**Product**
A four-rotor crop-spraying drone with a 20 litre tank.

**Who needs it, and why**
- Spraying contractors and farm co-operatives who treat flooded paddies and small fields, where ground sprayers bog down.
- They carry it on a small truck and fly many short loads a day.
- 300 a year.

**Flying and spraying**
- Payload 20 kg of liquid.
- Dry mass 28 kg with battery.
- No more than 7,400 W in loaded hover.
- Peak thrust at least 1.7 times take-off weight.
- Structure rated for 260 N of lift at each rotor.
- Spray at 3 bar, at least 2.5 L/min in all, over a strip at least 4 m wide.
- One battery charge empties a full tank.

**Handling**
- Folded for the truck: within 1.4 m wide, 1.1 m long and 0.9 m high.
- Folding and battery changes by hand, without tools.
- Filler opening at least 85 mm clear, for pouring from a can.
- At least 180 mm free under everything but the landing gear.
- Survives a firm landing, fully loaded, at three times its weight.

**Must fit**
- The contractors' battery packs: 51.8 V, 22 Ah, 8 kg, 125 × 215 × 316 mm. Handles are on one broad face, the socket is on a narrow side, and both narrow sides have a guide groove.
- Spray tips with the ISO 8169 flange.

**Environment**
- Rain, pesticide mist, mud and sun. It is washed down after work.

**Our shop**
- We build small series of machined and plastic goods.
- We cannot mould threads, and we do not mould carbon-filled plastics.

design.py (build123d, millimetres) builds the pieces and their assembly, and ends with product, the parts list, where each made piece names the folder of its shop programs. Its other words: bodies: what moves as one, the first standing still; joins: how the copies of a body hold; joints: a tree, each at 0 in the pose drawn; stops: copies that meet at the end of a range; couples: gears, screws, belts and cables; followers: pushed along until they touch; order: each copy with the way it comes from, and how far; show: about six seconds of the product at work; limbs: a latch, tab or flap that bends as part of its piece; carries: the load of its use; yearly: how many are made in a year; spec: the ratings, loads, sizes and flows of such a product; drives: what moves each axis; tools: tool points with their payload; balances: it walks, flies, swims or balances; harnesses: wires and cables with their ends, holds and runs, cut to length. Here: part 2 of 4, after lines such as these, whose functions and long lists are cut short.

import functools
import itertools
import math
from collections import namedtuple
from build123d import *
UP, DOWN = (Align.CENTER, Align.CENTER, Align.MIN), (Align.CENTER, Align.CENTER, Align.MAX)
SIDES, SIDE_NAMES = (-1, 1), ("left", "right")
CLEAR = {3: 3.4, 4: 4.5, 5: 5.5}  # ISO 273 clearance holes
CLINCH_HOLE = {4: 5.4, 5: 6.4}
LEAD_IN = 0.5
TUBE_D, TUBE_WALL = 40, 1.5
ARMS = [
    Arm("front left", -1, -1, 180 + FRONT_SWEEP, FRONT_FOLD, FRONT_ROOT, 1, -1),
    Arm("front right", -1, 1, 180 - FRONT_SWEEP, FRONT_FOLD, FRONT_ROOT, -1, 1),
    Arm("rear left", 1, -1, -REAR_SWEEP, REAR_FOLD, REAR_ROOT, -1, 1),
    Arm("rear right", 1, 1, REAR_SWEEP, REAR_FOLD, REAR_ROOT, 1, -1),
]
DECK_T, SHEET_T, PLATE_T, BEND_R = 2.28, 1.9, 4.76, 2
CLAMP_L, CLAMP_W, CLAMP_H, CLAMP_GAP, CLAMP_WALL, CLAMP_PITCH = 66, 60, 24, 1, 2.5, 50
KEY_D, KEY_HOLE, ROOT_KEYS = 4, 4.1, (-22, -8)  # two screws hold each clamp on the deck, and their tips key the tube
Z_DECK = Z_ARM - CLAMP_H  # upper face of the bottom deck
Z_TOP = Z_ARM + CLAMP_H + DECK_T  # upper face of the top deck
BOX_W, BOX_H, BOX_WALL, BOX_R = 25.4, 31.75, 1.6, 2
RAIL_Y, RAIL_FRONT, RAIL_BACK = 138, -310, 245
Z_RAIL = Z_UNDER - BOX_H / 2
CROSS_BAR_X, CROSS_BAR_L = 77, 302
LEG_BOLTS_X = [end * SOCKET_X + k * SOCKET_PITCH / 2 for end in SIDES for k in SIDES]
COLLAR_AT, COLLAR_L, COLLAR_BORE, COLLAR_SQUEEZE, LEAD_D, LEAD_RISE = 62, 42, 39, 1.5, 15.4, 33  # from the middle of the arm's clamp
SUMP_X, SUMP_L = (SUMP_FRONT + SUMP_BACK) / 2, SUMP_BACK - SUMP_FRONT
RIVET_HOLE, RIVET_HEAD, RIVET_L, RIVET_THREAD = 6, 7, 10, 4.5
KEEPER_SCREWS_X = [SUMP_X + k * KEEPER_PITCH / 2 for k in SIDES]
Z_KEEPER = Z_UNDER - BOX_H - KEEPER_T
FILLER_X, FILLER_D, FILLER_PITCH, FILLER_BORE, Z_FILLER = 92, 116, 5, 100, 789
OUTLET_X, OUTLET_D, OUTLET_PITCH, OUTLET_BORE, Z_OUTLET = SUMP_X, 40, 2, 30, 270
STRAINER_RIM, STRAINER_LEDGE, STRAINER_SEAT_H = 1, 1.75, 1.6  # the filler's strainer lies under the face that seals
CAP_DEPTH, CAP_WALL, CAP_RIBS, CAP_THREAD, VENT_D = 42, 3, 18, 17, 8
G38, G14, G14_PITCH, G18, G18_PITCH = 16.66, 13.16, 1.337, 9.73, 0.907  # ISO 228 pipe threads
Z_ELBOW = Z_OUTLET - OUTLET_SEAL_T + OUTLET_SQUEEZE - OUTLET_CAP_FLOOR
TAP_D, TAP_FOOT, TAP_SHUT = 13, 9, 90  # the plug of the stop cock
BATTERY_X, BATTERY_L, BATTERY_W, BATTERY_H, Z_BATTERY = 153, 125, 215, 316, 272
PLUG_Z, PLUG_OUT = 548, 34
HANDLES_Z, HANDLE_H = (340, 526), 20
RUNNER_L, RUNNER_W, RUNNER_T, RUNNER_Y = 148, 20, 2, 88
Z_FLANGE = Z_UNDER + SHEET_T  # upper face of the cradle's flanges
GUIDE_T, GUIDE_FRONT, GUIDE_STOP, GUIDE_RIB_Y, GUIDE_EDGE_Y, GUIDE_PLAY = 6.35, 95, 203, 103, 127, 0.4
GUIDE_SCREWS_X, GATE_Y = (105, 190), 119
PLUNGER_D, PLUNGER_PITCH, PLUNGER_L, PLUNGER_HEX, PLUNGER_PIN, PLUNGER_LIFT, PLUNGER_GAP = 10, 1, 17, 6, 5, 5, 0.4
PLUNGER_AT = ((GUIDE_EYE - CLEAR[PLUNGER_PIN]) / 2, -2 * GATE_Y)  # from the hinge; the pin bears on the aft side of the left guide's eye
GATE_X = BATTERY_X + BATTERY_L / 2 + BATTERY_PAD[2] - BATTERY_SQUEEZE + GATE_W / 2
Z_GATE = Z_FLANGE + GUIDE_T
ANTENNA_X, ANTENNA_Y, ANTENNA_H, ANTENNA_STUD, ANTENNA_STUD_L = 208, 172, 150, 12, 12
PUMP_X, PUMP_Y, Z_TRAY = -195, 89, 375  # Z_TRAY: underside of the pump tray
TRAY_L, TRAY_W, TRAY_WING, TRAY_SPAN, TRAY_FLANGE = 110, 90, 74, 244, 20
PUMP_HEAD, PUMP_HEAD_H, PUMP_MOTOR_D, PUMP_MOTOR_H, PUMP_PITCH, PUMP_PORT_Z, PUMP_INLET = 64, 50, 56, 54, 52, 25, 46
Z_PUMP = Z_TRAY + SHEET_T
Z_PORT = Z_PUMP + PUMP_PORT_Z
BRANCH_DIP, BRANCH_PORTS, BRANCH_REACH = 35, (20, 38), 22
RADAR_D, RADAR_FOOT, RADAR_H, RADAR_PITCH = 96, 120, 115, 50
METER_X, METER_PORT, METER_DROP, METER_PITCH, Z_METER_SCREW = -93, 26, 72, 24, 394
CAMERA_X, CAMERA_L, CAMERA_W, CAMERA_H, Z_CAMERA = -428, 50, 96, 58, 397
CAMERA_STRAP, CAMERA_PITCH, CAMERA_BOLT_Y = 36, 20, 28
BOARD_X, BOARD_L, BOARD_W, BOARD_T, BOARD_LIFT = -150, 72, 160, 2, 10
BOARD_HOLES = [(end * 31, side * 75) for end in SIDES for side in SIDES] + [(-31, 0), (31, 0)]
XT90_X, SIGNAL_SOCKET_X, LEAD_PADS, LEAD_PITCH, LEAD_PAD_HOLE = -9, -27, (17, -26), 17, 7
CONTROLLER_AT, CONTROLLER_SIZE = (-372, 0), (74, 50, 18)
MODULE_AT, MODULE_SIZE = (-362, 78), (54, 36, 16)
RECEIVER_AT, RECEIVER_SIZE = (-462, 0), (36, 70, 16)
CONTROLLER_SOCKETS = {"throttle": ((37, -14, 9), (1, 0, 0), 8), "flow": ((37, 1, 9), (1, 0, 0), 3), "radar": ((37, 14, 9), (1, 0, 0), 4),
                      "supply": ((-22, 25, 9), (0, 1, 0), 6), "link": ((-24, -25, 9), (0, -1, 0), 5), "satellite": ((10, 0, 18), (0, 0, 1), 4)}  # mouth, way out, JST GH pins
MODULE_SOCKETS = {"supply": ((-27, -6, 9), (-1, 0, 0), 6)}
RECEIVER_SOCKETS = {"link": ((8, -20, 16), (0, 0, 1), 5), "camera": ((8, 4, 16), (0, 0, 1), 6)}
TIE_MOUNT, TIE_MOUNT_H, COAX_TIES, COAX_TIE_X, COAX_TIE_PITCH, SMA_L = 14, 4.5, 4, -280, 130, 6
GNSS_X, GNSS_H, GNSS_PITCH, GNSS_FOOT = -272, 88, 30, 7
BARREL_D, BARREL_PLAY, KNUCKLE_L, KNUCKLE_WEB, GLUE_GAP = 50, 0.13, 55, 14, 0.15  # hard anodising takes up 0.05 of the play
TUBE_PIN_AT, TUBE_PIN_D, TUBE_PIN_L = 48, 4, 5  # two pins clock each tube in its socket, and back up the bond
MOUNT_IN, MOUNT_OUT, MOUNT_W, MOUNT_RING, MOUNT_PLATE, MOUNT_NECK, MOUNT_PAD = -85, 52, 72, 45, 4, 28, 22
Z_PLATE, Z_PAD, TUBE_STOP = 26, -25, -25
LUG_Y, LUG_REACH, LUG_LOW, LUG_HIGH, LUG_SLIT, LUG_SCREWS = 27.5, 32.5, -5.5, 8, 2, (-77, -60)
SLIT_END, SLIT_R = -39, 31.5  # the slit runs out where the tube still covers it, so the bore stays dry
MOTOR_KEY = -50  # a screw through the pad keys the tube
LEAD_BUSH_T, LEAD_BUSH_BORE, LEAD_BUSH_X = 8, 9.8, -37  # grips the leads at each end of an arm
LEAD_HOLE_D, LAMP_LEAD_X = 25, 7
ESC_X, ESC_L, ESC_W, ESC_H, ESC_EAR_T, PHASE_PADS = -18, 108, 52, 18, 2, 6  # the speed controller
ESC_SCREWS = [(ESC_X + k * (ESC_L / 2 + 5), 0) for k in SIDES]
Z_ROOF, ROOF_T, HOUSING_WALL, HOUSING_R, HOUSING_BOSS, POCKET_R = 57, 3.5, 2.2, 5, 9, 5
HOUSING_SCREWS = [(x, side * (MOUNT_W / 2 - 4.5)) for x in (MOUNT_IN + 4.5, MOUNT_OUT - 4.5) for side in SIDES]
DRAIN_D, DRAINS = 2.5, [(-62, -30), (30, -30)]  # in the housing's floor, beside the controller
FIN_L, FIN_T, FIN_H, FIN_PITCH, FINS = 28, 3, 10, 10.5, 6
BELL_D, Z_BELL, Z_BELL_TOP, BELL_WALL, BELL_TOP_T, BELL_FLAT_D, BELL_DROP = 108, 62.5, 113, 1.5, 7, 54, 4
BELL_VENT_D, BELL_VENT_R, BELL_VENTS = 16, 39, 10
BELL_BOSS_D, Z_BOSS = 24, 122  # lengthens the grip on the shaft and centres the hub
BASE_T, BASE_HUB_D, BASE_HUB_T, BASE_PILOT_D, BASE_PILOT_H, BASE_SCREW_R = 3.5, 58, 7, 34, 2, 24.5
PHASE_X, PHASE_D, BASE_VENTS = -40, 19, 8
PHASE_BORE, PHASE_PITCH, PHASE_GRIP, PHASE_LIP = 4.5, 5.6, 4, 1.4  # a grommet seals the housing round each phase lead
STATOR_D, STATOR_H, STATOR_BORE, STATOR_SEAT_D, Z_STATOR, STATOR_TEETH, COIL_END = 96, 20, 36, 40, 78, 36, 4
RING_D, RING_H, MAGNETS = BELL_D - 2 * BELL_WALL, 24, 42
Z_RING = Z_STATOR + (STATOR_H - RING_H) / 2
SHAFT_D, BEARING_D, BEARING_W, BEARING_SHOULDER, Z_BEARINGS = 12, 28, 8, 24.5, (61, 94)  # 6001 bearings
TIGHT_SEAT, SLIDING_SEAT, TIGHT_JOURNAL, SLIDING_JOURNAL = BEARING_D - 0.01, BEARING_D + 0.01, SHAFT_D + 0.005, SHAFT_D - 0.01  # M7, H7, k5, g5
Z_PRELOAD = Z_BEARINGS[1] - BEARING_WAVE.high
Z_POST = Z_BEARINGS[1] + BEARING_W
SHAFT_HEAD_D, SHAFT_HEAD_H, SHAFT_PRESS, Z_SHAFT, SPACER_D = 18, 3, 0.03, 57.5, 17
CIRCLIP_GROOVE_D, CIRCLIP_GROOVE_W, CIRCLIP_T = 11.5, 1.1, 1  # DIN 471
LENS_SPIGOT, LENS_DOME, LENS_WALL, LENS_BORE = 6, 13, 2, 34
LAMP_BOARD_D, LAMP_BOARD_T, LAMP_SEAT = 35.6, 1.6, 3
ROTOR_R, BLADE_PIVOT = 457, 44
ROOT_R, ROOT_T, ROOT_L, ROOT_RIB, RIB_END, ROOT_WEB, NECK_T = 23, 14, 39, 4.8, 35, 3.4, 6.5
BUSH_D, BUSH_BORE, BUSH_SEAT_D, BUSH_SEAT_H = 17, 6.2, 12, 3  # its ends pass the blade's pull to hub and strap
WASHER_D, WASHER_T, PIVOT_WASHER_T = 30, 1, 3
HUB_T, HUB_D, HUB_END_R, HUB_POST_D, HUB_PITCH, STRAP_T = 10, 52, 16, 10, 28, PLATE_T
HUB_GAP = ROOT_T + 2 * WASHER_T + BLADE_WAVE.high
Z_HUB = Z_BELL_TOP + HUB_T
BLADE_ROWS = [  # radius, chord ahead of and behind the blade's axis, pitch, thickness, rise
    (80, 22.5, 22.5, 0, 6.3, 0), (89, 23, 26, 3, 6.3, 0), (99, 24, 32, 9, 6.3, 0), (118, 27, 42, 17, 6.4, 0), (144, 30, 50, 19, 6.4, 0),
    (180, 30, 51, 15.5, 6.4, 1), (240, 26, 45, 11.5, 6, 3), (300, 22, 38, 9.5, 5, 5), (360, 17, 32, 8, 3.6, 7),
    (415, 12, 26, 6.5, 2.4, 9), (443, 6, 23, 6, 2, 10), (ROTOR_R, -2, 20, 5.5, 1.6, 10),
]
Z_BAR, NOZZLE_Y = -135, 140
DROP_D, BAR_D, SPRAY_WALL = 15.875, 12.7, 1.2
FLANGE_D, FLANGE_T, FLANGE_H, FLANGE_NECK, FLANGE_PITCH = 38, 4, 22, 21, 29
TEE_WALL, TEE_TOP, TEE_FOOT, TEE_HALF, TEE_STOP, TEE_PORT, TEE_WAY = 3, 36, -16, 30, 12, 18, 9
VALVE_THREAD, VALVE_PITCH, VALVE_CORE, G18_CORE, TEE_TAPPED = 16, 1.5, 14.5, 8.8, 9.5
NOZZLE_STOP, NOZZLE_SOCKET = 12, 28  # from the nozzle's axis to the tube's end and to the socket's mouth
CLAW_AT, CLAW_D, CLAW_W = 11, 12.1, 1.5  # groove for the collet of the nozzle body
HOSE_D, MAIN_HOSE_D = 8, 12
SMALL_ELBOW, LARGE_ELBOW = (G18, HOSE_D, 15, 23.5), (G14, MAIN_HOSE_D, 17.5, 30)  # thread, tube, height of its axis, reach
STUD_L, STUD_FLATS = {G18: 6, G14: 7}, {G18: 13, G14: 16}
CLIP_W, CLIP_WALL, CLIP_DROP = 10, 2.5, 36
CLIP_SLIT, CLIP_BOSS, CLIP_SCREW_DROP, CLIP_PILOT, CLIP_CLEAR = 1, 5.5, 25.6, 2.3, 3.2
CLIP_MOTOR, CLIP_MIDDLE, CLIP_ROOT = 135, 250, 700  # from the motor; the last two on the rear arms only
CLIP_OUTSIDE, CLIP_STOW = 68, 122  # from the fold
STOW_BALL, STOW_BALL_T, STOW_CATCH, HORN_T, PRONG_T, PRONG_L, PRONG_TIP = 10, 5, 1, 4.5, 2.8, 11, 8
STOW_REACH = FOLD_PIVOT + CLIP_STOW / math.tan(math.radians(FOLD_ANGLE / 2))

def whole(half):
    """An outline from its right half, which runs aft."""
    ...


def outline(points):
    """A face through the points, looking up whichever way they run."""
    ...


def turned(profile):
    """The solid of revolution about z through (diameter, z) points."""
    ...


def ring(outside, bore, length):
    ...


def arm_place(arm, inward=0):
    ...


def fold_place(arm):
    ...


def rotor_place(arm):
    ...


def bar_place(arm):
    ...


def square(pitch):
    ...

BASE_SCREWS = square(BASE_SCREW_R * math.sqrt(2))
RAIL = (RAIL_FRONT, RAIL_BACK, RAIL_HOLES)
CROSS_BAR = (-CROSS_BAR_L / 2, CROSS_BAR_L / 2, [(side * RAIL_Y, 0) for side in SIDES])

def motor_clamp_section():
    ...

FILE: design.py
def make_motor_clamp():
    with BuildPart() as clamp:
        extrude(Plane.YZ.offset(MOUNT_IN) * motor_clamp_section(), amount=MOUNT_OUT - MOUNT_IN)
        with BuildSketch():
            SlotCenterPoint((MOUNT_IN, TUBE_D / 2 - 1 + SLIT_R), (SLIT_END, TUBE_D / 2 - 1 + SLIT_R), 2 * SLIT_R)
        extrude(amount=LUG_SLIT / 2, both=True, mode=Mode.SUBTRACT)
        with Locations((MOTOR_KEY, 0, 0)):
            Cylinder(KEY_D / 2, -Z_PAD, align=DOWN, mode=Mode.SUBTRACT)
        with Locations(*[(x, y, Z_PLATE) for x, y in DRAINS]):
            Cylinder(DRAIN_D / 2, MOUNT_PLATE, align=DOWN, mode=Mode.SUBTRACT)
        with Locations(*[(x, LUG_Y, 0) for x in LUG_SCREWS]):
            Cylinder(CLEAR[4] / 2, -LUG_LOW, align=DOWN, mode=Mode.SUBTRACT)
            Cylinder(2, LUG_HIGH, align=UP, mode=Mode.SUBTRACT)
        with Locations(*[(x, y, Z_PLATE) for x, y in HOUSING_SCREWS]):
            Cylinder(1.5, MOUNT_PLATE, align=DOWN, mode=Mode.SUBTRACT)
        with GridLocations(FLANGE_PITCH, 0, 2, 1):
            Cylinder(1.5, -Z_PAD, align=DOWN, mode=Mode.SUBTRACT)
        with Locations(*ESC_SCREWS):
            Cylinder(1.5, Z_PLATE, align=UP, mode=Mode.SUBTRACT)
        Cylinder(LEAD_HOLE_D / 2, Z_PLATE, align=UP, mode=Mode.SUBTRACT)
    return clamp.part


def housing_plan():
    with BuildSketch() as plan:
        with Locations(((MOUNT_IN + MOUNT_OUT) / 2, 0)):
            RectangleRounded(MOUNT_OUT - MOUNT_IN, MOUNT_W, HOUSING_R)
    return plan.sketch


def housing_pocket():
    length = MOUNT_OUT - MOUNT_IN
    with BuildSketch() as pocket:
        with Locations(((MOUNT_IN + MOUNT_OUT) / 2, 0)):
            Rectangle(length - 2 * HOUSING_WALL, MOUNT_W - 2 * HOUSING_WALL)
        chamfer(pocket.vertices(), HOUSING_BOSS + 1)
        fillet(pocket.vertices(), POCKET_R + 2)
    return pocket.sketch


def make_drive_housing():
    with BuildPart() as housing:
        extrude(Pos(0, 0, Z_PLATE) * housing_plan(), amount=Z_ROOF - Z_PLATE)
        extrude(housing_pocket(), amount=Z_ROOF - ROOF_T, mode=Mode.SUBTRACT)
        with Locations((MOUNT_IN + FIN_L / 2, 0, Z_ROOF)):
            with GridLocations(0, FIN_PITCH, 1, FINS):
                Box(FIN_L, FIN_T, FIN_H, align=UP)
        Hole(BASE_PILOT_D / 2)
        with Locations((PHASE_X, 0)):
            Hole(PHASE_D / 2)
        with Locations(*BASE_SCREWS):
            Hole(CLEAR[4] / 2)
        with Locations(*HOUSING_SCREWS):
            Hole(CLEAR[3] / 2)
    return housing.part


BASE_POST = [(STATOR_BORE - 0.05 - 2 * LEAD_IN, Z_POST), (STATOR_BORE - 0.05, Z_POST - LEAD_IN), (STATOR_BORE - 0.05, Z_STATOR), (STATOR_SEAT_D, Z_STATOR),
             (STATOR_SEAT_D, Z_ROOF + BASE_HUB_T), (BASE_HUB_D, Z_ROOF + BASE_HUB_T), (BASE_HUB_D, Z_ROOF + BASE_T), (BELL_D, Z_ROOF + BASE_T)]
BASE_FOOT = [(BELL_D, Z_ROOF), (BASE_PILOT_D - 0.08, Z_ROOF), (BASE_PILOT_D - 0.08, Z_ROOF - BASE_PILOT_H + LEAD_IN), (BASE_PILOT_D - 0.08 - 2 * LEAD_IN, Z_ROOF - BASE_PILOT_H)]
LOWER_SEAT = [(BEARING_D + 2 * LEAD_IN, Z_ROOF - BASE_PILOT_H), (TIGHT_SEAT, Z_ROOF - BASE_PILOT_H + LEAD_IN),
              (TIGHT_SEAT, Z_BEARINGS[0] + BEARING_W), (BEARING_SHOULDER, Z_BEARINGS[0] + BEARING_W)]
UPPER_SEAT = [(BEARING_D + 2 * LEAD_IN, Z_POST), (SLIDING_SEAT, Z_POST - LEAD_IN), (SLIDING_SEAT, Z_PRELOAD), (BEARING_SHOULDER, Z_PRELOAD)]


def make_motor_base():
    with BuildPart() as base:
        add(turned(BASE_POST + BASE_FOOT + LOWER_SEAT + UPPER_SEAT[::-1]))
        with Locations(*BASE_SCREWS):
            Hole(2)
        with PolarLocations(-PHASE_X, BASE_VENTS):  # one for the phase leads, the others for cooling air and as drains
            Hole(PHASE_D / 2)
    return base.part


def make_phase_grommet():
    """z = 0 lies on the motor base; its skirt lines the holes of base and roof."""
    plug, foot, roof = PHASE_D + 0.4, -BASE_T - ROOF_T, PHASE_LIP - PHASE_GRIP
    with BuildPart() as part:
        add(turned([(0, PHASE_LIP), (plug + 2, PHASE_LIP), (plug + 2, 0), (plug, 0), (plug, foot + LEAD_IN), (plug - 2 * LEAD_IN, foot),
                    (plug - 2 * PHASE_LIP, foot), (plug - 2 * PHASE_LIP - 0.2, roof), (0, roof)]))
        with GridLocations(0, PHASE_PITCH, 1, 3):
            Hole(PHASE_BORE / 2)
    return part.part


Z_CEILING = Z_BELL_TOP - BELL_TOP_T
BELL_INSIDE = [(RING_D + 0.05 + 2 * LEAD_IN, Z_BELL), (RING_D + 0.05, Z_BELL + LEAD_IN), (RING_D + 0.05, Z_RING + RING_H), (RING_D - 3, Z_RING + RING_H), (RING_D - 3, Z_CEILING)]
BELL_CROWN = [(BELL_BOSS_D - 0.08 - 2 * LEAD_IN, Z_BOSS), (BELL_BOSS_D - 0.08, Z_BOSS - LEAD_IN), (BELL_BOSS_D - 0.08, Z_BELL_TOP),
              (BELL_FLAT_D, Z_BELL_TOP), (BELL_D - 3, Z_BELL_TOP - BELL_DROP), (BELL_D, Z_BELL_TOP - BELL_DROP - 1.5)]


def make_motor_bell():
    with BuildPart() as bell:
        add(turned(BELL_INSIDE + [(SHAFT_D, Z_CEILING), (SHAFT_D, Z_BOSS - LEAD_IN), (SHAFT_D + 2 * LEAD_IN, Z_BOSS)] + BELL_CROWN + [(BELL_D, Z_BELL)]))
        with Locations(*square(HUB_PITCH)):
            Hole(2)
        with PolarLocations(BELL_VENT_R, BELL_VENTS):
            Hole(BELL_VENT_D / 2)
    return bell.part


SHAFT_SKIN = [(SHAFT_D - 2 * LEAD_IN, Z_SHAFT), (SLIDING_JOURNAL, Z_SHAFT + LEAD_IN), (SLIDING_JOURNAL, Z_PRELOAD), (TIGHT_JOURNAL, Z_BEARINGS[1]), (TIGHT_JOURNAL, Z_CEILING - 1),
              (SHAFT_D + SHAFT_PRESS, Z_CEILING), (SHAFT_D + SHAFT_PRESS, Z_BOSS), (SHAFT_HEAD_D, Z_BOSS), (SHAFT_HEAD_D, Z_BOSS + SHAFT_HEAD_H)]


def make_motor_shaft():
    with BuildPart() as shaft:
        add(turned([(0, Z_SHAFT)] + SHAFT_SKIN + [(0, Z_BOSS + SHAFT_HEAD_H)]))
        add(Pos(0, 0, Z_BEARINGS[0] - CIRCLIP_GROOVE_W) * ring(SPACER_D, CIRCLIP_GROOVE_D, CIRCLIP_GROOVE_W), mode=Mode.SUBTRACT)
    return shaft.part


BELL_SPACER = (SPACER_D, SHAFT_D + 0.2, Z_CEILING - Z_POST)  # outside, bore, length


def make_bell_spacer():
    return ring(*BELL_SPACER)


def make_lamp_lens():
    """z = 0 lies on the end of the motor clamp."""
    spigot, seat = TUBE_D - 0.1, LAMP_BOARD_D + 0.3
    with BuildPart() as lens:
        add(turned([(0, LENS_DOME), (37, LENS_DOME), (38.5, LENS_WALL), (MOUNT_RING - 0.2, LENS_WALL), (MOUNT_RING, 0), (spigot, 0), (spigot - 0.15, -LENS_SPIGOT),
                    (seat + 0.1, -LENS_SPIGOT), (seat, -LAMP_SEAT), (LENS_BORE, -LAMP_SEAT), (LENS_BORE - 1, LENS_DOME - LENS_WALL), (0, LENS_DOME - LENS_WALL)]))
        rims = lens.edges().filter_by(GeomType.CIRCLE).sort_by(Axis.Z)
        fillet(rims[-2], 7 - LENS_WALL)
        fillet(lens.edges().filter_by(GeomType.CIRCLE).sort_by(Axis.Z)[-1], 7)
    return lens.part


def make_lamp_board():
    with BuildPart() as board:
        Cylinder(LAMP_BOARD_D / 2, LAMP_BOARD_T, align=UP)
    return board.part


def make_power_board():
    with BuildPart() as board:
        with BuildSketch():
            RectangleRounded(BOARD_L, BOARD_W, 4)
            with Locations(*BOARD_HOLES):
                Circle(1.6, mode=Mode.SUBTRACT)
            with Locations(LEAD_PADS):
                with GridLocations(LEAD_PITCH, 0, 2, 1):
                    Circle(LEAD_PAD_HOLE / 2, mode=Mode.SUBTRACT)
        extrude(amount=BOARD_T)
    return board.part


# ---------------------------------------------------------------- rotor

def hub_plan():
    """A lozenge: the middle circle and the two end circles, joined by their tangents."""
    lean = math.asin((HUB_D / 2 - HUB_END_R) / BLADE_PIVOT)
    s, c = math.sin(lean), math.cos(lean)
    quarter = [(HUB_D / 2 * s, HUB_D / 2 * c), (BLADE_PIVOT + HUB_END_R * s, HUB_END_R * c)]
    with BuildSketch() as plan:
        with BuildLine():
            RadiusArc((0, HUB_D / 2), quarter[0], HUB_D / 2)
            Line(*quarter)
            RadiusArc(quarter[1], (BLADE_PIVOT + HUB_END_R, 0), HUB_END_R)
            mirror(about=Plane.XZ)
            mirror(about=Plane.YZ)
        make_face()
    return plan.sketch


def make_blade_hub():
    with BuildPart() as hub:
        extrude(hub_plan(), amount=HUB_T, dir=(0, 0, 1))
        with Locations(*square(HUB_PITCH)):
            Cylinder(HUB_POST_D / 2, HUB_T + HUB_GAP, align=UP)
            Hole(CLEAR[4] / 2)
        with Locations(*[(k * BLADE_PIVOT, 0, HUB_T) for k in SIDES]):
            CounterBoreHole(3, BUSH_SEAT_D / 2, BUSH_SEAT_H)
        Hole(BELL_BOSS_D / 2)
    return hub.part


def make_hub_strap():
    with BuildPart() as strap:
        extrude(hub_plan(), amount=STRAP_T, dir=(0, 0, 1))
        with Locations(*square(HUB_PITCH)):
            Hole(CLEAR[4] / 2)
        with GridLocations(2 * BLADE_PIVOT, 0, 2, 1):
            Hole(BUSH_SEAT_D / 2)
        Hole(BELL_BOSS_D / 2)
    return strap.part


def bush_end(z, way):
    """From the tip of a spigot to its shoulder at z."""
    d, length = BUSH_SEAT_D - 0.05, BUSH_SEAT_H - 0.3
    return [(d - 0.6, z + way * length), (d, z + way * (length - 0.3)), (d, z), (BUSH_D, z)]


def make_blade_bush():
    """z = 0 lies on the hub."""
    low, high = bush_end(0, -1), bush_end(HUB_GAP, 1)
    return turned([(BUSH_BORE, low[0][1]), *low, *high[::-1], (BUSH_BORE, high[0][1])])


def blade_points(row, spin):
    """Upper and lower side of a blade's section, from the leading to the trailing edge; oval at the neck, an aerofoil beyond."""
    radius, ahead, aft, pitch, thick, rise = row
    oval = max(0, 1 - pitch / 14) if radius < 100 else 0
    c, s, land = math.cos(math.radians(pitch)), math.sin(math.radians(pitch)), 0.45
    sides = []
    for side in (1, -1):
        points = []
        for t in (0, 0.03, 0.1, 0.22, 0.36, 0.5, 0.64, 0.78, 0.9, 0.97, 1):
            fullness = (1 - oval) * 2.6 * math.sqrt(t) * (1 - t) + oval * 2 * math.sqrt(t * (1 - t))
            u = ahead - t * (ahead + aft)
            w = side * (land + (thick / 2 - land) * fullness) + (1 - oval) * thick * t * (1 - t)
            points.append(Vector(radius - BLADE_PIVOT, spin * (u * c - w * s), rise + u * s + w * c))
        sides.append(points)
    return sides


def root_plan(radius, length):
    with BuildSketch() as plan:
        Circle(radius)
        Rectangle(length, 2 * radius, align=(Align.MIN, Align.CENTER))
    return plan.sketch


def blade(spin):
    eye = BUSH_D / 2 + 0.1
    with BuildSketch() as groove:
        add(root_plan(ROOT_R - ROOT_RIB, RIB_END))
        add(root_plan(eye + ROOT_RIB, ROOT_L), mode=Mode.SUBTRACT)
    with BuildSketch() as pocket:
        Rectangle(RIB_END, BUSH_D, align=(Align.MIN, Align.CENTER))
    sections = []
    for row in BLADE_ROWS:
        top, under = blade_points(row, spin)
        knots = list(range(len(top)))
        sections.append(Wire([Edge.make_spline(top, parameters=knots), Edge.make_line(top[-1], under[-1]),
                              Edge.make_spline(under[::-1], parameters=knots), Edge.make_line(under[0], top[0])]))
    with BuildPart() as part:
        extrude(root_plan(ROOT_R, ROOT_L), amount=ROOT_T / 2, both=True, taper=1)
        wedge = outline(whole([(-2 * ROOT_R, ROOT_T / 2), (WASHER_D / 2, ROOT_T / 2), (RIB_END - 0.5, NECK_T / 2), (ROOT_L, NECK_T / 2)]))
        extrude(Plane.XZ * wedge, amount=2 * ROOT_R, both=True, mode=Mode.INTERSECT)
        for turn, hollow in itertools.product((0, 180), (groove, pocket)):
            extrude(Rot(turn, 0, 0) * Pos(0, 0, -ROOT_T / 2) * hollow.sketch, amount=(ROOT_T - ROOT_WEB) / 2, taper=1, mode=Mode.SUBTRACT)
        add(Solid.make_loft(sections))
        Cylinder(eye, 2 * ROOT_T, mode=Mode.SUBTRACT)
    return part.part


def make_blade_cw():
    return blade(-1)


def make_blade_ccw():
    return blade(1)


# ---------------------------------------------------------------- spray bars

DROP_SEAT, BAR_SEAT = 16, 12.8
FLANGE_SKIN = [(FLANGE_NECK - 2, -FLANGE_H), (FLANGE_NECK, 3 - FLANGE_H), (FLANGE_NECK, -FLANGE_T), (FLANGE_D - 1, -FLANGE_T), (FLANGE_D, LEAD_IN - FLANGE_T), (FLANGE_D, 0)]
DROP_L = Z_PAD - FLANGE_T - Z_BAR - TEE_STOP
BAR_L = NOZZLE_Y - NOZZLE_STOP - TEE_STOP


def make_drop_flange():
    with BuildPart() as flange:
        add(turned(FLANGE_SKIN + [(0, 0), (0, -FLANGE_T), (DROP_SEAT, -FLANGE_T), (DROP_SEAT, LEAD_IN - FLANGE_H), (DROP_SEAT + 2 * LEAD_IN, -FLANGE_H)]))
        with GridLocations(FLANGE_PITCH, 0, 2, 1):
            Hole(CLEAR[3] / 2)
    return flange.part


def make_drop_tube():
    return ring(DROP_D, DROP_D - 2 * SPRAY_WALL, DROP_L)


def make_bar_tube():
    with BuildPart() as tube:
        add(ring(BAR_D, BAR_D - 2 * SPRAY_WALL, BAR_L))
        chamfer(tube.edges().group_by(Axis.Z)[-1].sort_by(SortBy.RADIUS)[-1], LEAD_IN)
        add(Pos(0, 0, BAR_L - CLAW_AT - CLAW_W) * ring(DROP_D, CLAW_D, CLAW_W), mode=Mode.SUBTRACT)
    return tube.part


def tee_bores(past):
    """The tee's five bores as moulded, by the way they open; they run on past their mouths."""
    def bore(*profile):
        d, z = profile[-1]
        return turned([(0, profile[0][1]), *profile, (d, z + past), (0, z + past)])
    bar = bore((TEE_WAY, 5), (TEE_WAY + 0.2, TEE_STOP), (BAR_SEAT, TEE_STOP), (BAR_SEAT + 0.35, TEE_HALF))
    return {
        "+Z": bore((DROP_SEAT, TEE_STOP), (DROP_SEAT + 0.45, TEE_TOP)),
        "-Z": Rot(180, 0, 0) * bore((VALVE_CORE - 0.25, TEE_WALL - TEE_STOP), (VALVE_CORE + 0.3, -TEE_FOOT)),
        "+Y": Rot(-90, 0, 0) * bar,
        "-Y": Rot(90, 0, 0) * bar,
        "+X": Rot(0, 90, 0) * bore((G18_CORE, 5), (G18_CORE + 0.26, TEE_PORT)),
    }


def tee_moulding():
    with BuildPart() as tee:
        with Locations((0, 0, TEE_FOOT)):
            Cylinder(DROP_SEAT / 2 + TEE_WALL, TEE_TOP - TEE_FOOT, align=UP)
        Cylinder(BAR_SEAT / 2 + TEE_WALL - 0.4, 2 * TEE_HALF, rotation=(90, 0, 0))
        add(Rot(0, 90, 0) * turned([(0, 0), (16.8, 0), (16, TEE_PORT), (0, TEE_PORT)]))
        for bore in tee_bores(1).values():
            add(bore, mode=Mode.SUBTRACT)
    return tee.part


def make_bar_tee():
    with BuildPart() as tee:
        add(tee_moulding())
        with Locations((0, 0, TEE_FOOT)):
            Cylinder(VALVE_THREAD / 2, TEE_TAPPED, align=UP, mode=Mode.SUBTRACT)
        with Locations(Plane.YZ.offset(TEE_PORT)):
            Cylinder(G18 / 2, TEE_TAPPED, align=DOWN, mode=Mode.SUBTRACT)  # G1/8 port
    return tee.part


def clip_pin(past):
    """The clip's screw holes, along x; the clearance hole runs on past its mouth."""
    mouth, foot = -CLIP_SLIT / 2 - CLIP_WALL - past, CLIP_SLIT + CLIP_BOSS
    return Pos(0, -CLIP_SCREW_DROP, 0) * Rot(0, 90, 0) * turned([(0, mouth), (CLIP_CLEAR, mouth), (CLIP_CLEAR, 0), (CLIP_PILOT, 0), (CLIP_PILOT, foot), (0, foot)])


def make_hose_clip():
    """A band round the arm, whose axis is z, with jaws for the hose at -y; one screw across the slit shuts both."""
    with BuildPart() as clip:
        for y, bore in ((0, TUBE_D), (-CLIP_DROP, HOSE_D + 0.2)):
            outside = bore + 2 * CLIP_WALL
            add(Pos(0, y, 0) * turned([(bore, 0), (bore + 0.1, CLIP_W / 2), (outside - 0.2, CLIP_W / 2), (outside, 0), (outside - 0.2, -CLIP_W / 2), (bore + 0.1, -CLIP_W / 2)]))
        with BuildSketch():
            with Locations((-CLIP_SLIT / 2 - CLIP_WALL, -TUBE_D / 2 - 0.5)):
                Rectangle(CLIP_WALL + CLIP_SLIT + CLIP_BOSS, CLIP_DROP - (TUBE_D + HOSE_D) / 2 - 1, align=(Align.MIN, Align.MAX))
        extrude(amount=CLIP_W / 2, both=True, taper=0.5)
        with BuildSketch():
            Rectangle(CLIP_SLIT, 2 * CLIP_DROP, align=(Align.CENTER, Align.MAX))
        extrude(amount=CLIP_W, both=True, taper=-0.5, mode=Mode.SUBTRACT)
        add(clip_pin(1), mode=Mode.SUBTRACT)
    return clip.part


def make_stow_jaw():
    """A hose clip with a horn toward +x, whose two prongs spring over the ball."""
    ball, heel = STOW_BALL / 2, STOW_REACH - PRONG_L
    lip = (STOW_REACH + math.sqrt(ball ** 2 - (ball - STOW_CATCH) ** 2), ball - STOW_CATCH)
    with BuildSketch() as horn:
        add(outline(whole([(TUBE_D / 2 + 1, HORN_T / 2), (heel, HORN_T / 2), (heel, ball + PRONG_T), (STOW_REACH + PRONG_TIP, ball + PRONG_T)])))
        with Locations((heel, 0)):
            Circle(ball + PRONG_T)
        SlotCenterPoint((STOW_REACH - PRONG_L / 2, 0), (STOW_REACH, 0), STOW_BALL, mode=Mode.SUBTRACT)
        add(outline(whole([lip, (STOW_REACH + PRONG_TIP, ball + PRONG_T / 2)])), mode=Mode.SUBTRACT)
    with BuildPart() as clip:
        add(make_hose_clip())
        extrude(horn.sketch, amount=CLIP_W / 2, both=True, taper=0.5)
    return clip.part


def make_stow_ball():
    """A hose clip with a horn toward +x, which ends in a flattened ball."""
    with BuildPart() as head:
        Sphere(STOW_BALL / 2)
        Box(2 * STOW_BALL, 2 * STOW_BALL, STOW_BALL_T, mode=Mode.INTERSECT)
    with BuildPart() as clip:
        extrude(outline(whole([(TUBE_D / 2 + 1, HORN_T / 2), (STOW_REACH, HORN_T / 2)])), amount=CLIP_W / 2, both=True, taper=0.5)
        taper = outline(whole([(0, CLIP_W / 2), (STOW_REACH / 2, CLIP_W / 2), (STOW_REACH - STOW_BALL / 2, STOW_BALL_T / 2), (STOW_REACH, STOW_BALL_T / 2)]))
        extrude(Plane.XZ * taper, amount=HORN_T, both=True, mode=Mode.INTERSECT)
        add(Pos(STOW_REACH, 0, 0) * head.part)
        add(make_hose_clip())
    return clip.part


# ---------------------------------------------------------------- standard parts

CAP_HEADS = {3: (5.5, 2.5), 4: (7, 3), 5: (8.5, 4)}  # head and key


def cap_screw(d, length):
    head, key = CAP_HEADS[d]
    with BuildPart() as screw:
        add(turned([(0, -length), (0.76 * d, -length), (d, 0.12 * d - length), (d, 0), (head, 0), (head, 0.9 * d), (head - 0.2 * d, d), (0, d)]))
        with BuildSketch(Plane.XY.offset(d)):
            RegularPolygon(key / 2, 6, major_radius=False)
        extrude(amount=-0.55 * d, mode=Mode.SUBTRACT)
    return screw.part


def button_screw(d, length):
    head, high, key = {3: (5.7, 1.65, 2), 4: (7.6, 2.2, 2.5), 5: (9.5, 2.75, 3), 6: (10.5, 3.3, 4)}[d]
    with BuildPart() as screw:
        add(turned([(0, -length), (0.8 * d, -length), (d, 0.1 * d - length), (d, 0), (head, 0), (head, 0.15 * high), (0.9 * head, 0.4 * high), (0.45 * head, high), (0, high)]))
        with BuildSketch(Plane.XY.offset(high)):
            RegularPolygon(key / 2, 6, major_radius=False)
        extrude(amount=-0.6 * high, mode=Mode.SUBTRACT)
    return screw.part


def tapping_screw(d, length):
    with BuildPart() as screw:
        add(turned([(0, -length), (0.2 * d, -length), (d, 0.8 * d - length), (d, 0), (5.5, 0), (5.5, 1.4), (3.6, 2.4), (0, 2.4)]))
        with Locations((0, 0, 2.4)):
            with PolarLocations(0, 2, angular_range=180):
                Box(2.8, 0.6, 2.8, mode=Mode.SUBTRACT)
    return screw.part


def dowel_pin(d, length):
    return turned([(0, 0), (0.8 * d, 0), (d, 0.1 * d), (d, length - 0.1 * d), (0.8 * d, length), (0, length)])


def make_tube_pin():
    with BuildPart() as pin:
        add(dowel_pin(TUBE_PIN_D, TUBE_PIN_L))
        Hole(0.3 * TUBE_PIN_D)
        Box(TUBE_PIN_D, 0.4, TUBE_PIN_L, align=(Align.MIN, Align.CENTER, Align.MIN), mode=Mode.SUBTRACT)
    return pin.part


def make_rivet_nut():
    """Before it is set; z = 0 is the tube's face."""
    body, neck = RIVET_HOLE - 0.1, 4.7
    return turned([(neck, 0), (RIVET_HEAD, 0), (body, (body - RIVET_HEAD) / 2), (body, -RIVET_L), (4, -RIVET_L), (4, RIVET_THREAD - RIVET_L), (neck, RIVET_THREAD - RIVET_L)])


def hexagon(d, flats, high, collar=0):
    with BuildPart() as nut:
        with BuildSketch():
            RegularPolygon(flats / 2, 6, major_radius=False)
        extrude(amount=high)
        if collar:
            with Locations((0, 0, high)):
                Cone(0.47 * flats, 0.4 * flats, collar, align=UP)
        Hole(d / 2)
    return nut.part


def make_lock_nut():
    return hexagon(5, 8, 4.7, 1.5)


def clinch_nut(d):
    body = {4: 7.9, 5: 8.7}[d]
    return turned([(d, -0.9), (CLINCH_HOLE[d], -0.9), (CLINCH_HOLE[d], 0), (body, 0), (body, 2), (d, 2)])


def grommet(hole, bore, flange):
    """z = 0 is the deck's upper face."""
    low = -DECK_T
    return turned([(bore, 1), (bore + 2, 2), (flange - 2, 2), (flange, 0), (hole, 0), (hole, low), (flange, low), (flange - 2, low - 2), (bore + 2, low - 2), (bore, low - 1)])


def blind_grommet(size, cables):
    """Its skin is pierced for each cable (x, y, diameter), and closes round it."""
    with BuildPart() as part:
        add(grommet(*size))
        with Locations((0, 0, -DECK_T / 2)):
            Cylinder(size[1] / 2 + 0.5, 1)
        for x, y, d in cables:
            with Locations((x, y)):
                Hole(d / 2 - 0.1)
    return part.part


def make_plunger_body():
    """z = 0 is the end of its thread."""
    with BuildPart() as body:
        Cylinder(PLUNGER_D / 2, PLUNGER_L, align=UP)
        add(Pos(0, 0, PLUNGER_L) * hexagon(PLUNGER_PIN, 13, PLUNGER_HEX))
        Hole(PLUNGER_PIN / 2 + 0.03)
    return body.part


def make_plunger_knob():
    foot = PLUNGER_L + PLUNGER_HEX
    with BuildPart() as knob:
        add(turned([(0, -PLUNGER_LIFT), (PLUNGER_PIN - 0.8, -PLUNGER_LIFT), (PLUNGER_PIN, 0.4 - PLUNGER_LIFT), (PLUNGER_PIN, foot),
                    (13, foot), (13, foot + 7), (21, foot + 12), (21, foot + 20), (0, foot + 20)]))
        fillet(knob.edges().sort_by(Axis.Z)[-1], 6)
    return knob.part


def make_tube_plug():
    with BuildPart() as plug:
        with BuildSketch(Plane.YZ):
            RectangleRounded(BOX_W, BOX_H, BOX_R)
        extrude(amount=2.5)
        with BuildSketch(Plane.YZ):
            RectangleRounded(BOX_W - 2 * BOX_WALL, BOX_H - 2 * BOX_WALL, BOX_R - BOX_WALL)
            Rectangle(BOX_W - 4 * BOX_WALL, BOX_H - 4 * BOX_WALL, mode=Mode.SUBTRACT)
        extrude(amount=-8)
    return plug.part


def make_tie_mount():
    """The cable lies along x; the tie passes under the bridge."""
    with BuildPart() as mount:
        Box(TIE_MOUNT, TIE_MOUNT, 1.4, align=UP)
        Box(8, 5, TIE_MOUNT_H, align=UP)
        with Locations((0, 0, 1.4)):
            Box(4.4, TIE_MOUNT, 1.8, align=UP, mode=Mode.SUBTRACT)
    return mount.part


def wave_spring(outside, bore, sheet, high):
    """Three waves; the lower crests lie on z = 0."""
    turns, wave = [math.radians(10 * k) for k in range(36)], (high - sheet) / 2
    rims = [Edge.make_spline([(d / 2 * math.cos(a), d / 2 * math.sin(a), wave + wave * math.cos(3 * a)) for a in turns], periodic=True) for d in (bore, outside)]
    with BuildPart() as spring:
        extrude(Face.make_surface_from_curves(*rims), amount=sheet, dir=(0, 0, 1))
    return spring.part


def make_circlip():
    with BuildPart() as circlip:
        with BuildSketch():
            with Locations((0, 0.4)):
                Circle(7.2)
            with Locations((-3.4, -6.4), (3.4, -6.4)):
                Circle(1.7)
                Circle(0.8, mode=Mode.SUBTRACT)
            Circle(CIRCLIP_GROOVE_D / 2, mode=Mode.SUBTRACT)
            Rectangle(3.2, 12, align=(Align.CENTER, Align.MAX), mode=Mode.SUBTRACT)
        extrude(amount=CIRCLIP_T)
    return circlip.part


def push_in_port(tube, reach):
    """The socket of a push-in fitting with its release collar, along z."""
    return turned([(0, 0), (tube + 6, 0), (tube + 6, reach - 3), (tube + 2, reach - 3), (tube + 2, reach - 1.5), (tube + 5, reach - 1.5), (tube + 5, reach), (0, reach)])

def elbow(thread, tube, heights, reach):
    """A push-in elbow with a port toward +x at each height; its thread points to -z."""
    bore = tube * 0.65
    with BuildPart() as fitting:
        Cylinder(thread / 2, STUD_L[thread], align=DOWN)
        with BuildSketch():
            RegularPolygon(STUD_FLATS[thread] / 2, 6, major_radius=False)
        extrude(amount=5)
        with Locations((0, 0, 5)):
            Cylinder(tube / 2 + 3.3, max(heights) + tube / 2 - 1, align=UP)
        for z in heights:
            add(Pos(0, 0, z) * Rot(0, 90, 0) * push_in_port(tube, reach))
            with Locations((reach / 2, 0, z)):
                Cylinder(bore / 2, reach, rotation=(0, 90, 0), mode=Mode.SUBTRACT)
        with Locations((0, 0, -STUD_L[thread])):
            Cylinder(bore / 2 + 0.3, max(heights) + STUD_L[thread] + 0.5 + bore / 2, align=UP, mode=Mode.SUBTRACT)
    return fitting.part


def make_bar_elbow():
    thread, tube, height, reach = SMALL_ELBOW
    return elbow(thread, tube, [height], reach)


def make_outlet_elbow():
    thread, tube, height, reach = LARGE_ELBOW
    with BuildPart() as cock:
        add(elbow(thread, tube, [height], reach))
        with Locations((0, 0, TAP_FOOT)):
            Cylinder(TAP_D / 2 + 0.03, 2 * height, align=UP, mode=Mode.SUBTRACT)
    return cock.part


def make_outlet_tap():
    """The hollow plug of the outlet elbow; its wing points along the open port."""
    _, tube, height, reach = LARGE_ELBOW
    bore, top = tube * 0.65, height + tube / 2 + 4
    with BuildPart() as tap:
        add(turned([(bore, TAP_FOOT), (TAP_D, TAP_FOOT), (TAP_D, top), (TAP_D + 4, top), (TAP_D + 4, top + 2), (0, top + 2), (0, height + bore / 2 + 0.5), (bore, height + bore / 2 + 0.5)]))
        with Locations((reach / 2, 0, height)):
            Cylinder(bore / 2 - 0.2, reach, rotation=(0, 90, 0), mode=Mode.SUBTRACT)
        with BuildSketch(Plane.XY.offset(top + 2)):
            SlotOverall(34, 5)
        extrude(amount=9)
    return tap.part


def make_pump_branch():
    return elbow(G14, HOSE_D, BRANCH_PORTS, BRANCH_REACH)


# ---------------------------------------------------------------- bought units

def inner_tube_length(arm):
    return arm.root + CLAMP_L // 2 - arm.fold - KNUCKLE_WEB


def outer_tube_length(arm):
    return arm.fold - KNUCKLE_WEB + TUBE_STOP


def carbon_tube(length, keys):
    """Along z from its end in the fold. The holes for its pins and its key screws lie in one plane."""
    with BuildPart() as tube:
        add(ring(TUBE_D, TUBE_D - 2 * TUBE_WALL, length))
        for z, d in [(TUBE_PIN_AT - KNUCKLE_WEB, TUBE_PIN_D)] + [(length - key, KEY_HOLE) for key in keys]:
            with Locations((0, 0, z)):
                Cylinder(d / 2, 2 * TUBE_D, rotation=(0, 90, 0), mode=Mode.SUBTRACT)
    return tube.part


def root_tube(arm):
    return carbon_tube(inner_tube_length(arm), [CLAMP_L / 2 + x for x in ROOT_KEYS])


def tip_tube(arm):
    return carbon_tube(outer_tube_length(arm), [TUBE_STOP - MOTOR_KEY])


def make_stator():
    with BuildPart() as stator:
        with BuildSketch():
            Circle(33)
            with PolarLocations(STATOR_D / 2 - 9, STATOR_TEETH):
                Rectangle(17, 2.4)
            with PolarLocations(STATOR_D / 2 - 0.8, STATOR_TEETH):
                Rectangle(1.4, 6)
            Circle(STATOR_BORE / 2, mode=Mode.SUBTRACT)
            with PolarLocations(25.5, 10):
                Circle(4.5, mode=Mode.SUBTRACT)
        extrude(amount=STATOR_H)
        with Locations((0, 0, STATOR_H / 2)):
            with PolarLocations(-PHASE_X, STATOR_TEETH):  # coils
                Box(12, 5.6, STATOR_H + 2 * COIL_END)
    return stator.part


def make_magnet_ring():
    with BuildPart() as rotor:
        with BuildSketch():
            Circle(RING_D / 2)
            Circle(RING_D / 2 - 2, mode=Mode.SUBTRACT)
            with PolarLocations(STATOR_D / 2 + 1.7, MAGNETS):
                Rectangle(2.4, 6)
        extrude(amount=RING_H)
    return rotor.part


def make_speed_controller():
    with BuildPart() as unit:
        with BuildSketch(Plane.XY.offset(Z_PLATE)):
            with Locations((ESC_X, 0)):
                RectangleRounded(ESC_L, ESC_W, 4)
        extrude(amount=ESC_H)
        fillet(unit.edges().group_by(Axis.Z)[-1], 2)
        with BuildSketch(Plane.XY.offset(Z_PLATE)):  # ears
            SlotCenterPoint((ESC_X, 0), ESC_SCREWS[1], 8)
            with Locations(*ESC_SCREWS):
                Circle(CLEAR[3] / 2, mode=Mode.SUBTRACT)
        extrude(amount=ESC_EAR_T)
    return unit.part


def make_battery():
    """Stands on z = 0; handles and charge gauge behind, socket on the left."""
    with BuildPart() as battery:
        Box(BATTERY_L, BATTERY_W, BATTERY_H, align=UP)
        fillet(battery.edges().filter_by(Axis.Z), 10)
        chamfer(battery.edges().group_by(Axis.Z)[0] + battery.edges().group_by(Axis.Z)[-1], 2)
        with BuildSketch(Plane.XY.offset(16), Plane.XY.offset(BATTERY_H - 80)):  # seams of the end caps
            Rectangle(2 * BATTERY_L, 2 * BATTERY_W)
            RectangleRounded(BATTERY_L - 3, BATTERY_W - 3, 8.5, mode=Mode.SUBTRACT)
        extrude(amount=2, mode=Mode.SUBTRACT)
        with Locations((0, 0, 126)):  # cooling flutes
            with GridLocations(14, BATTERY_W, 7, 2):
                Box(6, 3, 190, mode=Mode.SUBTRACT)
        with BuildSketch(*[Plane.XY.offset(z - Z_BATTERY) for z in HANDLES_Z]):
            with Locations((BATTERY_L / 2, 0)):
                RectangleRounded(68, 130, 14)
                RectangleRounded(48, 106, 6, mode=Mode.SUBTRACT)
        extrude(amount=HANDLE_H)
        with Locations((GUIDE_STOP - BATTERY_X, 0, Z_FLANGE - GUIDE_PLAY - Z_BATTERY)):  # guide grooves
            with GridLocations(0, BATTERY_W, 1, 2):
                Box(BATTERY_L, BATTERY_W - 2 * (GUIDE_RIB_Y - GUIDE_PLAY), GUIDE_T + 3 * GUIDE_PLAY, align=(Align.MAX, Align.CENTER, Align.MIN), mode=Mode.SUBTRACT)
        with Locations((BATTERY_L / 2, 0, BATTERY_H - 22)):
            with GridLocations(0, 12, 1, 5):
                Box(2, 6, 10, mode=Mode.SUBTRACT)
        with Locations((0, -BATTERY_W / 2, PLUG_Z - Z_BATTERY)):  # SB175 socket
            Box(54, 44, 25, mode=Mode.SUBTRACT)
    return battery.part


def make_battery_runner():
    with BuildPart() as runner:
        Box(RUNNER_L, RUNNER_W, RUNNER_T, align=UP)
    return runner.part


def make_battery_plug():
    """y = 0 is the socket's mouth."""
    with BuildPart() as plug:
        Box(54, 22, 25, align=(Align.CENTER, Align.MIN, Align.CENTER))
        with BuildSketch(Plane.XZ):
            RectangleRounded(62, 33, 6)
        extrude(amount=PLUG_OUT, taper=6)
    return plug.part


def sma_jack():
    return turned([(0, 0), (6.35, 0), (6.35, SMA_L), (4.6, SMA_L), (4.6, SMA_L - 1.9), (0, SMA_L - 1.9)])


def make_antenna():
    with BuildPart() as antenna:
        add(turned([(0, -ANTENNA_STUD_L), (ANTENNA_STUD, -ANTENNA_STUD_L), (ANTENNA_STUD, 0), (28, 0), (28, 6), (26, 8), (26, ANTENNA_H - 42), (19, ANTENNA_H - 32), (18, ANTENNA_H), (0, ANTENNA_H)]))
        fillet(antenna.edges().sort_by(Axis.Z)[-1], 5)
        add(Pos(0, 0, -ANTENNA_STUD_L) * Rot(180, 0, 0) * sma_jack())
    return antenna.part


def make_pump():
    """Head above z = 0, motor below; the inlet looks to +x, the G1/4 outlet to -x."""
    with BuildPart() as pump:
        with BuildSketch():
            RectangleRounded(PUMP_HEAD, PUMP_HEAD, 6)
        extrude(amount=PUMP_HEAD_H)
        chamfer(pump.edges().group_by(Axis.Z)[-1], 3)
        add(turned([(0, 0), (PUMP_MOTOR_D, 0), (PUMP_MOTOR_D, 4 - PUMP_MOTOR_H), (PUMP_MOTOR_D - 8, -PUMP_MOTOR_H), (0, -PUMP_MOTOR_H)]))
        add(Pos(0, 0, PUMP_PORT_Z) * Rot(0, 90, 0) * push_in_port(MAIN_HOSE_D, PUMP_INLET))
        add(Pos(PUMP_HEAD / 2, 16, PUMP_PORT_Z + 13) * Rot(0, 90, 0) * hexagon(4, 12, 9))  # cap of the bypass valve
        add(turned([(0, -51), (8.04, -51), (8.04, -46), (48, -46), (48, -8), (8.04, -8), (8.04, 2), (28, 2), (28, 15), (0, 15)]), mode=Mode.SUBTRACT)
        with Locations((0, 0, PUMP_PORT_Z)):
            Cylinder(4, 2 * PUMP_INLET, rotation=(0, 90, 0), mode=Mode.SUBTRACT)
        with Locations((-PUMP_HEAD / 2, 0, PUMP_PORT_Z)):
            Cylinder(G14 / 2, 18, rotation=(0, 90, 0), mode=Mode.SUBTRACT)
        with Locations(*square(PUMP_PITCH)):
            Cylinder(2, 11, align=UP, mode=Mode.SUBTRACT)
    return pump.part


def make_pump_rotor():
    with BuildPart() as rotor:
        add(turned([(0, -50.9), (8, -50.9), (8, -42), (44, -42), (44, -12), (12, -12), (12, -8.1), (8, -8.1), (8, 4), (0, 4)]))
        with Locations((1.5, 0, 4)):
            Cylinder(10, 9, align=UP)  # the eccentric that works the diaphragms
    return rotor.part


def make_flow_meter():
    """z = 0 is the axis of its two outlets; the inlet is below, the foot toward -x."""
    foot, screws = PUMP_X + TRAY_L / 2 - METER_X, Z_METER_SCREW - Z_PORT
    with BuildPart() as meter:
        add(turned([(0, 24), (20, 24), (24, 22), (24, -18), (34, -21), (34, -48), (20, -52), (0, -52)]))
        for turn, reach in ((90, METER_PORT), (-90, METER_PORT), (180, METER_DROP)):
            add(Rot(turn, 0, 0) * push_in_port(MAIN_HOSE_D, reach))
        with Locations((foot, 0, screws)):
            Box(12, METER_PITCH + 12, 14, align=(Align.MIN, Align.CENTER, Align.CENTER))
            Box(-foot - 8, 12, 14, align=(Align.MIN, Align.CENTER, Align.CENTER))
            with GridLocations(0, METER_PITCH, 1, 2):
                Cylinder(2, 21, rotation=(0, 90, 0), mode=Mode.SUBTRACT)
        Cylinder(4, 2 * METER_PORT, rotation=(90, 0, 0), mode=Mode.SUBTRACT)
        Cylinder(3.9, METER_DROP, align=DOWN, mode=Mode.SUBTRACT)
    return meter.part


def make_radar():
    """Hangs from z = 0."""
    with BuildPart() as radar:
        add(turned([(0, 0), (RADAR_D, 0), (RADAR_D, -40), (RADAR_D - 3, -41), (RADAR_D - 3, -43), (RADAR_D, -44), (RADAR_D, 30 - RADAR_H),
                    (RADAR_FOOT, 20 - RADAR_H), (RADAR_FOOT, -RADAR_H), (0, -RADAR_H)]))
        fillet(radar.edges().sort_by(Axis.Z)[0], 8)
        with Locations(*square(RADAR_PITCH)):
            Cylinder(2, 11, align=DOWN, mode=Mode.SUBTRACT)
    return radar.part


def make_camera():
    with BuildPart() as camera:
        Box(CAMERA_L, CAMERA_W, CAMERA_H)
        fillet(camera.edges(), 6)
        for y, d, high in ((0, 30, 10), (-30, 20, 3), (30, 20, 3)):  # lens and two lamps
            add(Pos(-CAMERA_L / 2, y, 0) * Rot(0, -90, 0) * turned([(0, 0), (d, 0), (d - 1, high), (d - 5, high), (d - 8, high - 2), (0, high - 2)]))
        with GridLocations(CAMERA_PITCH, CAMERA_W, 2, 2):
            Cylinder(2, 22, rotation=(90, 0, 0), mode=Mode.SUBTRACT)
    return camera.part


def socket_row(out):
    return (1, 0, 0) if out[1] else (0, 1, 0)


def cased_unit(size, sockets):
    with BuildPart() as unit:
        Box(*size, align=UP)
        fillet(unit.edges().filter_by(Axis.Z), 3)
        chamfer(unit.edges().group_by(Axis.Z)[-1], 1)
        for mouth, out, pins in sockets.values():
            with Locations(Plane(mouth, x_dir=socket_row(out), z_dir=out)):
                Box(1.25 * pins + 1.6, 4.6, 6.4, mode=Mode.SUBTRACT)  # JST GH socket
    return unit.part


def make_flight_controller():
    return cased_unit(CONTROLLER_SIZE, CONTROLLER_SOCKETS)


def make_power_module():
    return cased_unit(MODULE_SIZE, MODULE_SOCKETS)


def make_receiver():
    with BuildPart() as receiver:
        add(cased_unit(RECEIVER_SIZE, RECEIVER_SOCKETS))
        for side in SIDES:
            add(Pos(0, side * RECEIVER_SIZE[1] / 2, 9) * Rot(-90 * side, 0, 0) * sma_jack())
    return receiver.part


def make_satellite_antenna():
    with BuildPart() as antenna:
        add(turned([(0, 0), (42, 0), (42, GNSS_FOOT), (14, GNSS_FOOT), (12, GNSS_H - 22), (60, GNSS_H - 16), (60, GNSS_H), (0, GNSS_H)]))
        fillet(antenna.edges().sort_by(Axis.Z)[-1], 7)
        with GridLocations(GNSS_PITCH, 0, 2, 1):
            Cylinder(2, GNSS_FOOT, align=UP, mode=Mode.SUBTRACT)
    return antenna.part


def make_strainer():
    """Its rim lies on z = 0."""
    mouth, rim = FILLER_BORE - 0.5, FILLER_BORE + 2 * STRAINER_LEDGE - 0.5
    with BuildPart() as strainer:
        add(turned([(0, -80), (mouth - 16, -80), (mouth, 0), (rim, 0), (rim, STRAINER_RIM), (mouth - 2, STRAINER_RIM), (mouth - 18, -79), (0, -79)]))
        with Locations((0, 0, -80)):
            with GridLocations(12, 12, 5, 5):  # mesh
                Box(9, 9, 4, mode=Mode.SUBTRACT)
    return strainer.part


def make_outlet_strainer():
    """Its rim stands on z = 0, and its thimble reaches up into the sump."""
    body, rim, high = OUTLET_BORE - 4, OUTLET_BORE + 2 * STRAINER_LEDGE - 0.5, 70
    with BuildPart() as strainer:
        add(turned([(0, high), (body, high), (body, STRAINER_RIM), (rim, STRAINER_RIM), (rim, 0), (body - 3, 0), (body - 3, high - 1.5), (0, high - 1.5)]))
        with Locations((0, 0, high / 2)):
            with PolarLocations(body / 2, 6):  # mesh
                Box(6, 9, high - 8, mode=Mode.SUBTRACT)
    return strainer.part


def make_vent_valve():
    return turned([(2, -3), (VENT_D, -3), (VENT_D + 1.5, 0), (VENT_D, 0), (VENT_D, CAP_WALL), (24, CAP_WALL), (22, CAP_WALL + 3), (2, CAP_WALL + 5)])


def make_bleed_valve():
    """Screws up into the tee from z = 0."""
    with BuildPart() as valve:
        add(turned([(0, 7), (VALVE_THREAD, 7), (VALVE_THREAD, 0), (28, 0), (28, -11), (18, -13), (18, -20), (0, -20)]))
        with PolarLocations(15, 10):
            Hole(2.2)
    return valve.part


def make_nozzle_body():
    """The bar comes in from -y; the anti-drip diaphragm sits under the cap at +y."""
    with BuildPart() as body:
        add(Rot(90, 0, 0) * turned([(0, -20), (19, -20), (21, -19), (21, -11), (18, -11), (18, NOZZLE_SOCKET), (0, NOZZLE_SOCKET)]))
        Cylinder(G38 / 2, 18, align=DOWN)
        add(Rot(90, 0, 0) * turned([(0, -4), (8, -4), (8, NOZZLE_STOP), (BAR_D - 0.08, NOZZLE_STOP), (BAR_D - 0.08, NOZZLE_SOCKET), (0, NOZZLE_SOCKET)]), mode=Mode.SUBTRACT)
        Cylinder(3.5, 18, align=DOWN, mode=Mode.SUBTRACT)
    return body.part


def make_nozzle_cap():
    with BuildPart() as cap:
        with Locations((0, 0, -11)):
            Cylinder(11.5, 12, align=DOWN)
            Box(32, 3, 10, align=DOWN)  # wings
        add(turned([(0, -11), (G38, -11), (G38, -19.5), (15, -19.5), (15, -20.5), (10, -20.5), (10, -23), (0, -23)]), mode=Mode.SUBTRACT)
    return cap.part


def make_spray_tip():
    """Air induction fan tip with the ISO 8169 flange: orifice, air holes, mixing chamber, slit."""
    with BuildPart() as tip:
        add(turned([(4, -18), (15, -18), (15, -20.5), (10, -20.5), (10, -27), (8.5, -37), (2, -37), (2, -35), (4, -33), (2.4, -24), (1.6, -23), (1.6, -20)]))
        with Locations((0, 0, -25.5)):
            Cylinder(0.8, 12, rotation=(0, 90, 0), mode=Mode.SUBTRACT)
        with Locations((0, 0, -37)):
            Box(1.2, 12, 4, mode=Mode.SUBTRACT)
    return tip.part


# ---------------------------------------------------------------- where the copies sit

FLIP = Rot(180, 0, 0)
ALONG = Rot(0, 90, 0)  # lays a piece's z along x
ACROSS = Rot(0, 0, 90)
Z_ANTENNA = Z_FLANGE + PLATE_T
Z_BOARD = Z_TOP + BOARD_LIFT
Z_STRAP = Z_HUB + HUB_GAP

RAILS = [Pos(0, side * RAIL_Y, Z_RAIL) * Rot(90 - 90 * side, 0, 0) for side in SIDES]
CROSS_BAR_PLACE = Pos(CROSS_BAR_X, 0, Z_RAIL - BOX_H) * ACROSS * FLIP
GATE, GATE_BUSH = Pos(GATE_X, GATE_Y, Z_GATE), Pos(GATE_X, GATE_Y, Z_FLANGE)
PLUNGER = GATE * Pos(*PLUNGER_AT, PLUNGER_GAP)
GUIDE_SCREWS = [(x, side * GATE_Y) for side in SIDES for x in GUIDE_SCREWS_X]
BOX_TUBES = {"Rail-1": (RAILS[0], RAIL), "Rail-2": (RAILS[1], RAIL), "Cross bar-1": (CROSS_BAR_PLACE, CROSS_BAR)}
CRUSH_SLEEVES = [(tube, place * Pos(x, y, BOX_WALL - BOX_H / 2)) for tube, (place, (_, _, holes)) in BOX_TUBES.items() for x, y in holes]
CLAMPS = [arm_place(arm, arm.root) * Rot(turn, 0, 0) for arm in ARMS for turn in (180, 0)]
MOTORS = [arm_place(arm) for arm in ARMS]
FOLDS = [fold_place(arm) for arm in ARMS]
ROTORS = [rotor_place(arm) for arm in ARMS]
BARS = [bar_place(arm) for arm in ARMS]
PIVOTS = [rotor * Rot(0, 0, turn) * Pos(BLADE_PIVOT, 0, Z_HUB) for rotor in ROTORS for turn in (0, 180)]
BAR_HALVES = [bar * Rot(0, 0, turn) for bar in BARS for turn in (0, 180)]
NOZZLES = [half * Pos(0, NOZZLE_Y, 0) for half in BAR_HALVES]
BAR_ELBOWS = [bar * Pos(TEE_PORT, 0, 0) * ALONG * Rot(0, 0, 180) for bar in BARS]
LAMPS = [motor * Pos(MOUNT_OUT, 0, 0) * ALONG for motor in MOTORS]
PUMPS = [Pos(PUMP_X, side * PUMP_Y, Z_PUMP) for side in SIDES]
BRANCHES = [pump * Pos(-PUMP_HEAD / 2, 0, PUMP_PORT_Z) * Rot(-side * (90 + BRANCH_DIP), 0, 0) * Rot(0, -90, 0) for pump, side in zip(PUMPS, SIDES)]
OUTLET_ELBOW = Pos(OUTLET_X, 0, Z_ELBOW) * Rot(0, 180, 0)
LEG_BOLTS = [(x, side * RAIL_Y) for side in SIDES for x in LEG_BOLTS_X]
KEEPERS = [Pos(SUMP_X, side * RAIL_Y, Z_KEEPER) * Rot(0, 0, 90 * side) for side in SIDES]
KEEPER_SCREWS = [(x, side * RAIL_Y) for side in SIDES for x in KEEPER_SCREWS_X]
RAIL_TIES = {f"{name} coax {k + 1}": Pos(COAX_TIE_X + k * COAX_TIE_PITCH, side * (RAIL_Y + BOX_W / 2), Z_RAIL) * Rot(-90 * side, 0, 0)
             for name, side in zip(SIDE_NAMES, SIDES) for k in range(COAX_TIES)}
DECK_TIES = {name: Pos(x, y, Z_DECK) * Rot(0, 0, turn) for name, x, y, turn in (
    ("throttle", -280, -32, 0), ("module", -280, 50, -35), ("camera", -425, -62, 0))}
TIE_MOUNTS = RAIL_TIES | DECK_TIES
COLLARS = [arm_place(arm, arm.root - COLLAR_AT) * Plane.YZ.location for arm in ARMS]
CLIP_STATIONS = {
    "Hose clip": [(arm, inward) for arm in ARMS for inward in (CLIP_ROOT, arm.fold - CLIP_OUTSIDE, CLIP_MIDDLE, CLIP_MOTOR) if arm.end > 0 or inward not in (CLIP_ROOT, CLIP_MIDDLE)],
    "Stow jaw": [(arm, arm.fold + CLIP_STOW) for arm in ARMS],
    "Stow ball": [(arm, arm.fold - CLIP_STOW) for arm in ARMS],
}
CLIPS = {f"{name}-{k + 1}": station for name, stations in CLIP_STATIONS.items() for k, station in enumerate(stations)}


def clip_places(stations):
    return [arm_place(arm, inward) * Plane.YZ.location * Rot(0, 90 - 90 * arm.hand, 0) for arm, inward in stations]


def lead_bushes(arm):
    """How far inward of the motor their middles lie."""
    return arm.root + (CLAMP_L - LEAD_BUSH_T) / 2, -LEAD_BUSH_X


def placed(piece, places):
    return [place * piece for place in places]


def on_each(places, *spots, turn=Rot(0, 0, 0)):
    return [place * Pos(*at) * turn for place in places for at in spots]


def level(points, z, turn=Rot(0, 0, 0)):
    return [Pos(x, y, z) * turn for x, y in points]


def blade_places(spin):
    return [pivot * Pos(0, 0, WASHER_T + ROOT_T / 2) for k, pivot in enumerate(PIVOTS) if ARMS[k // 2].spin == spin]


if __name__ == "__main__":
    front, rear = ARMS[:2], ARMS[2:]
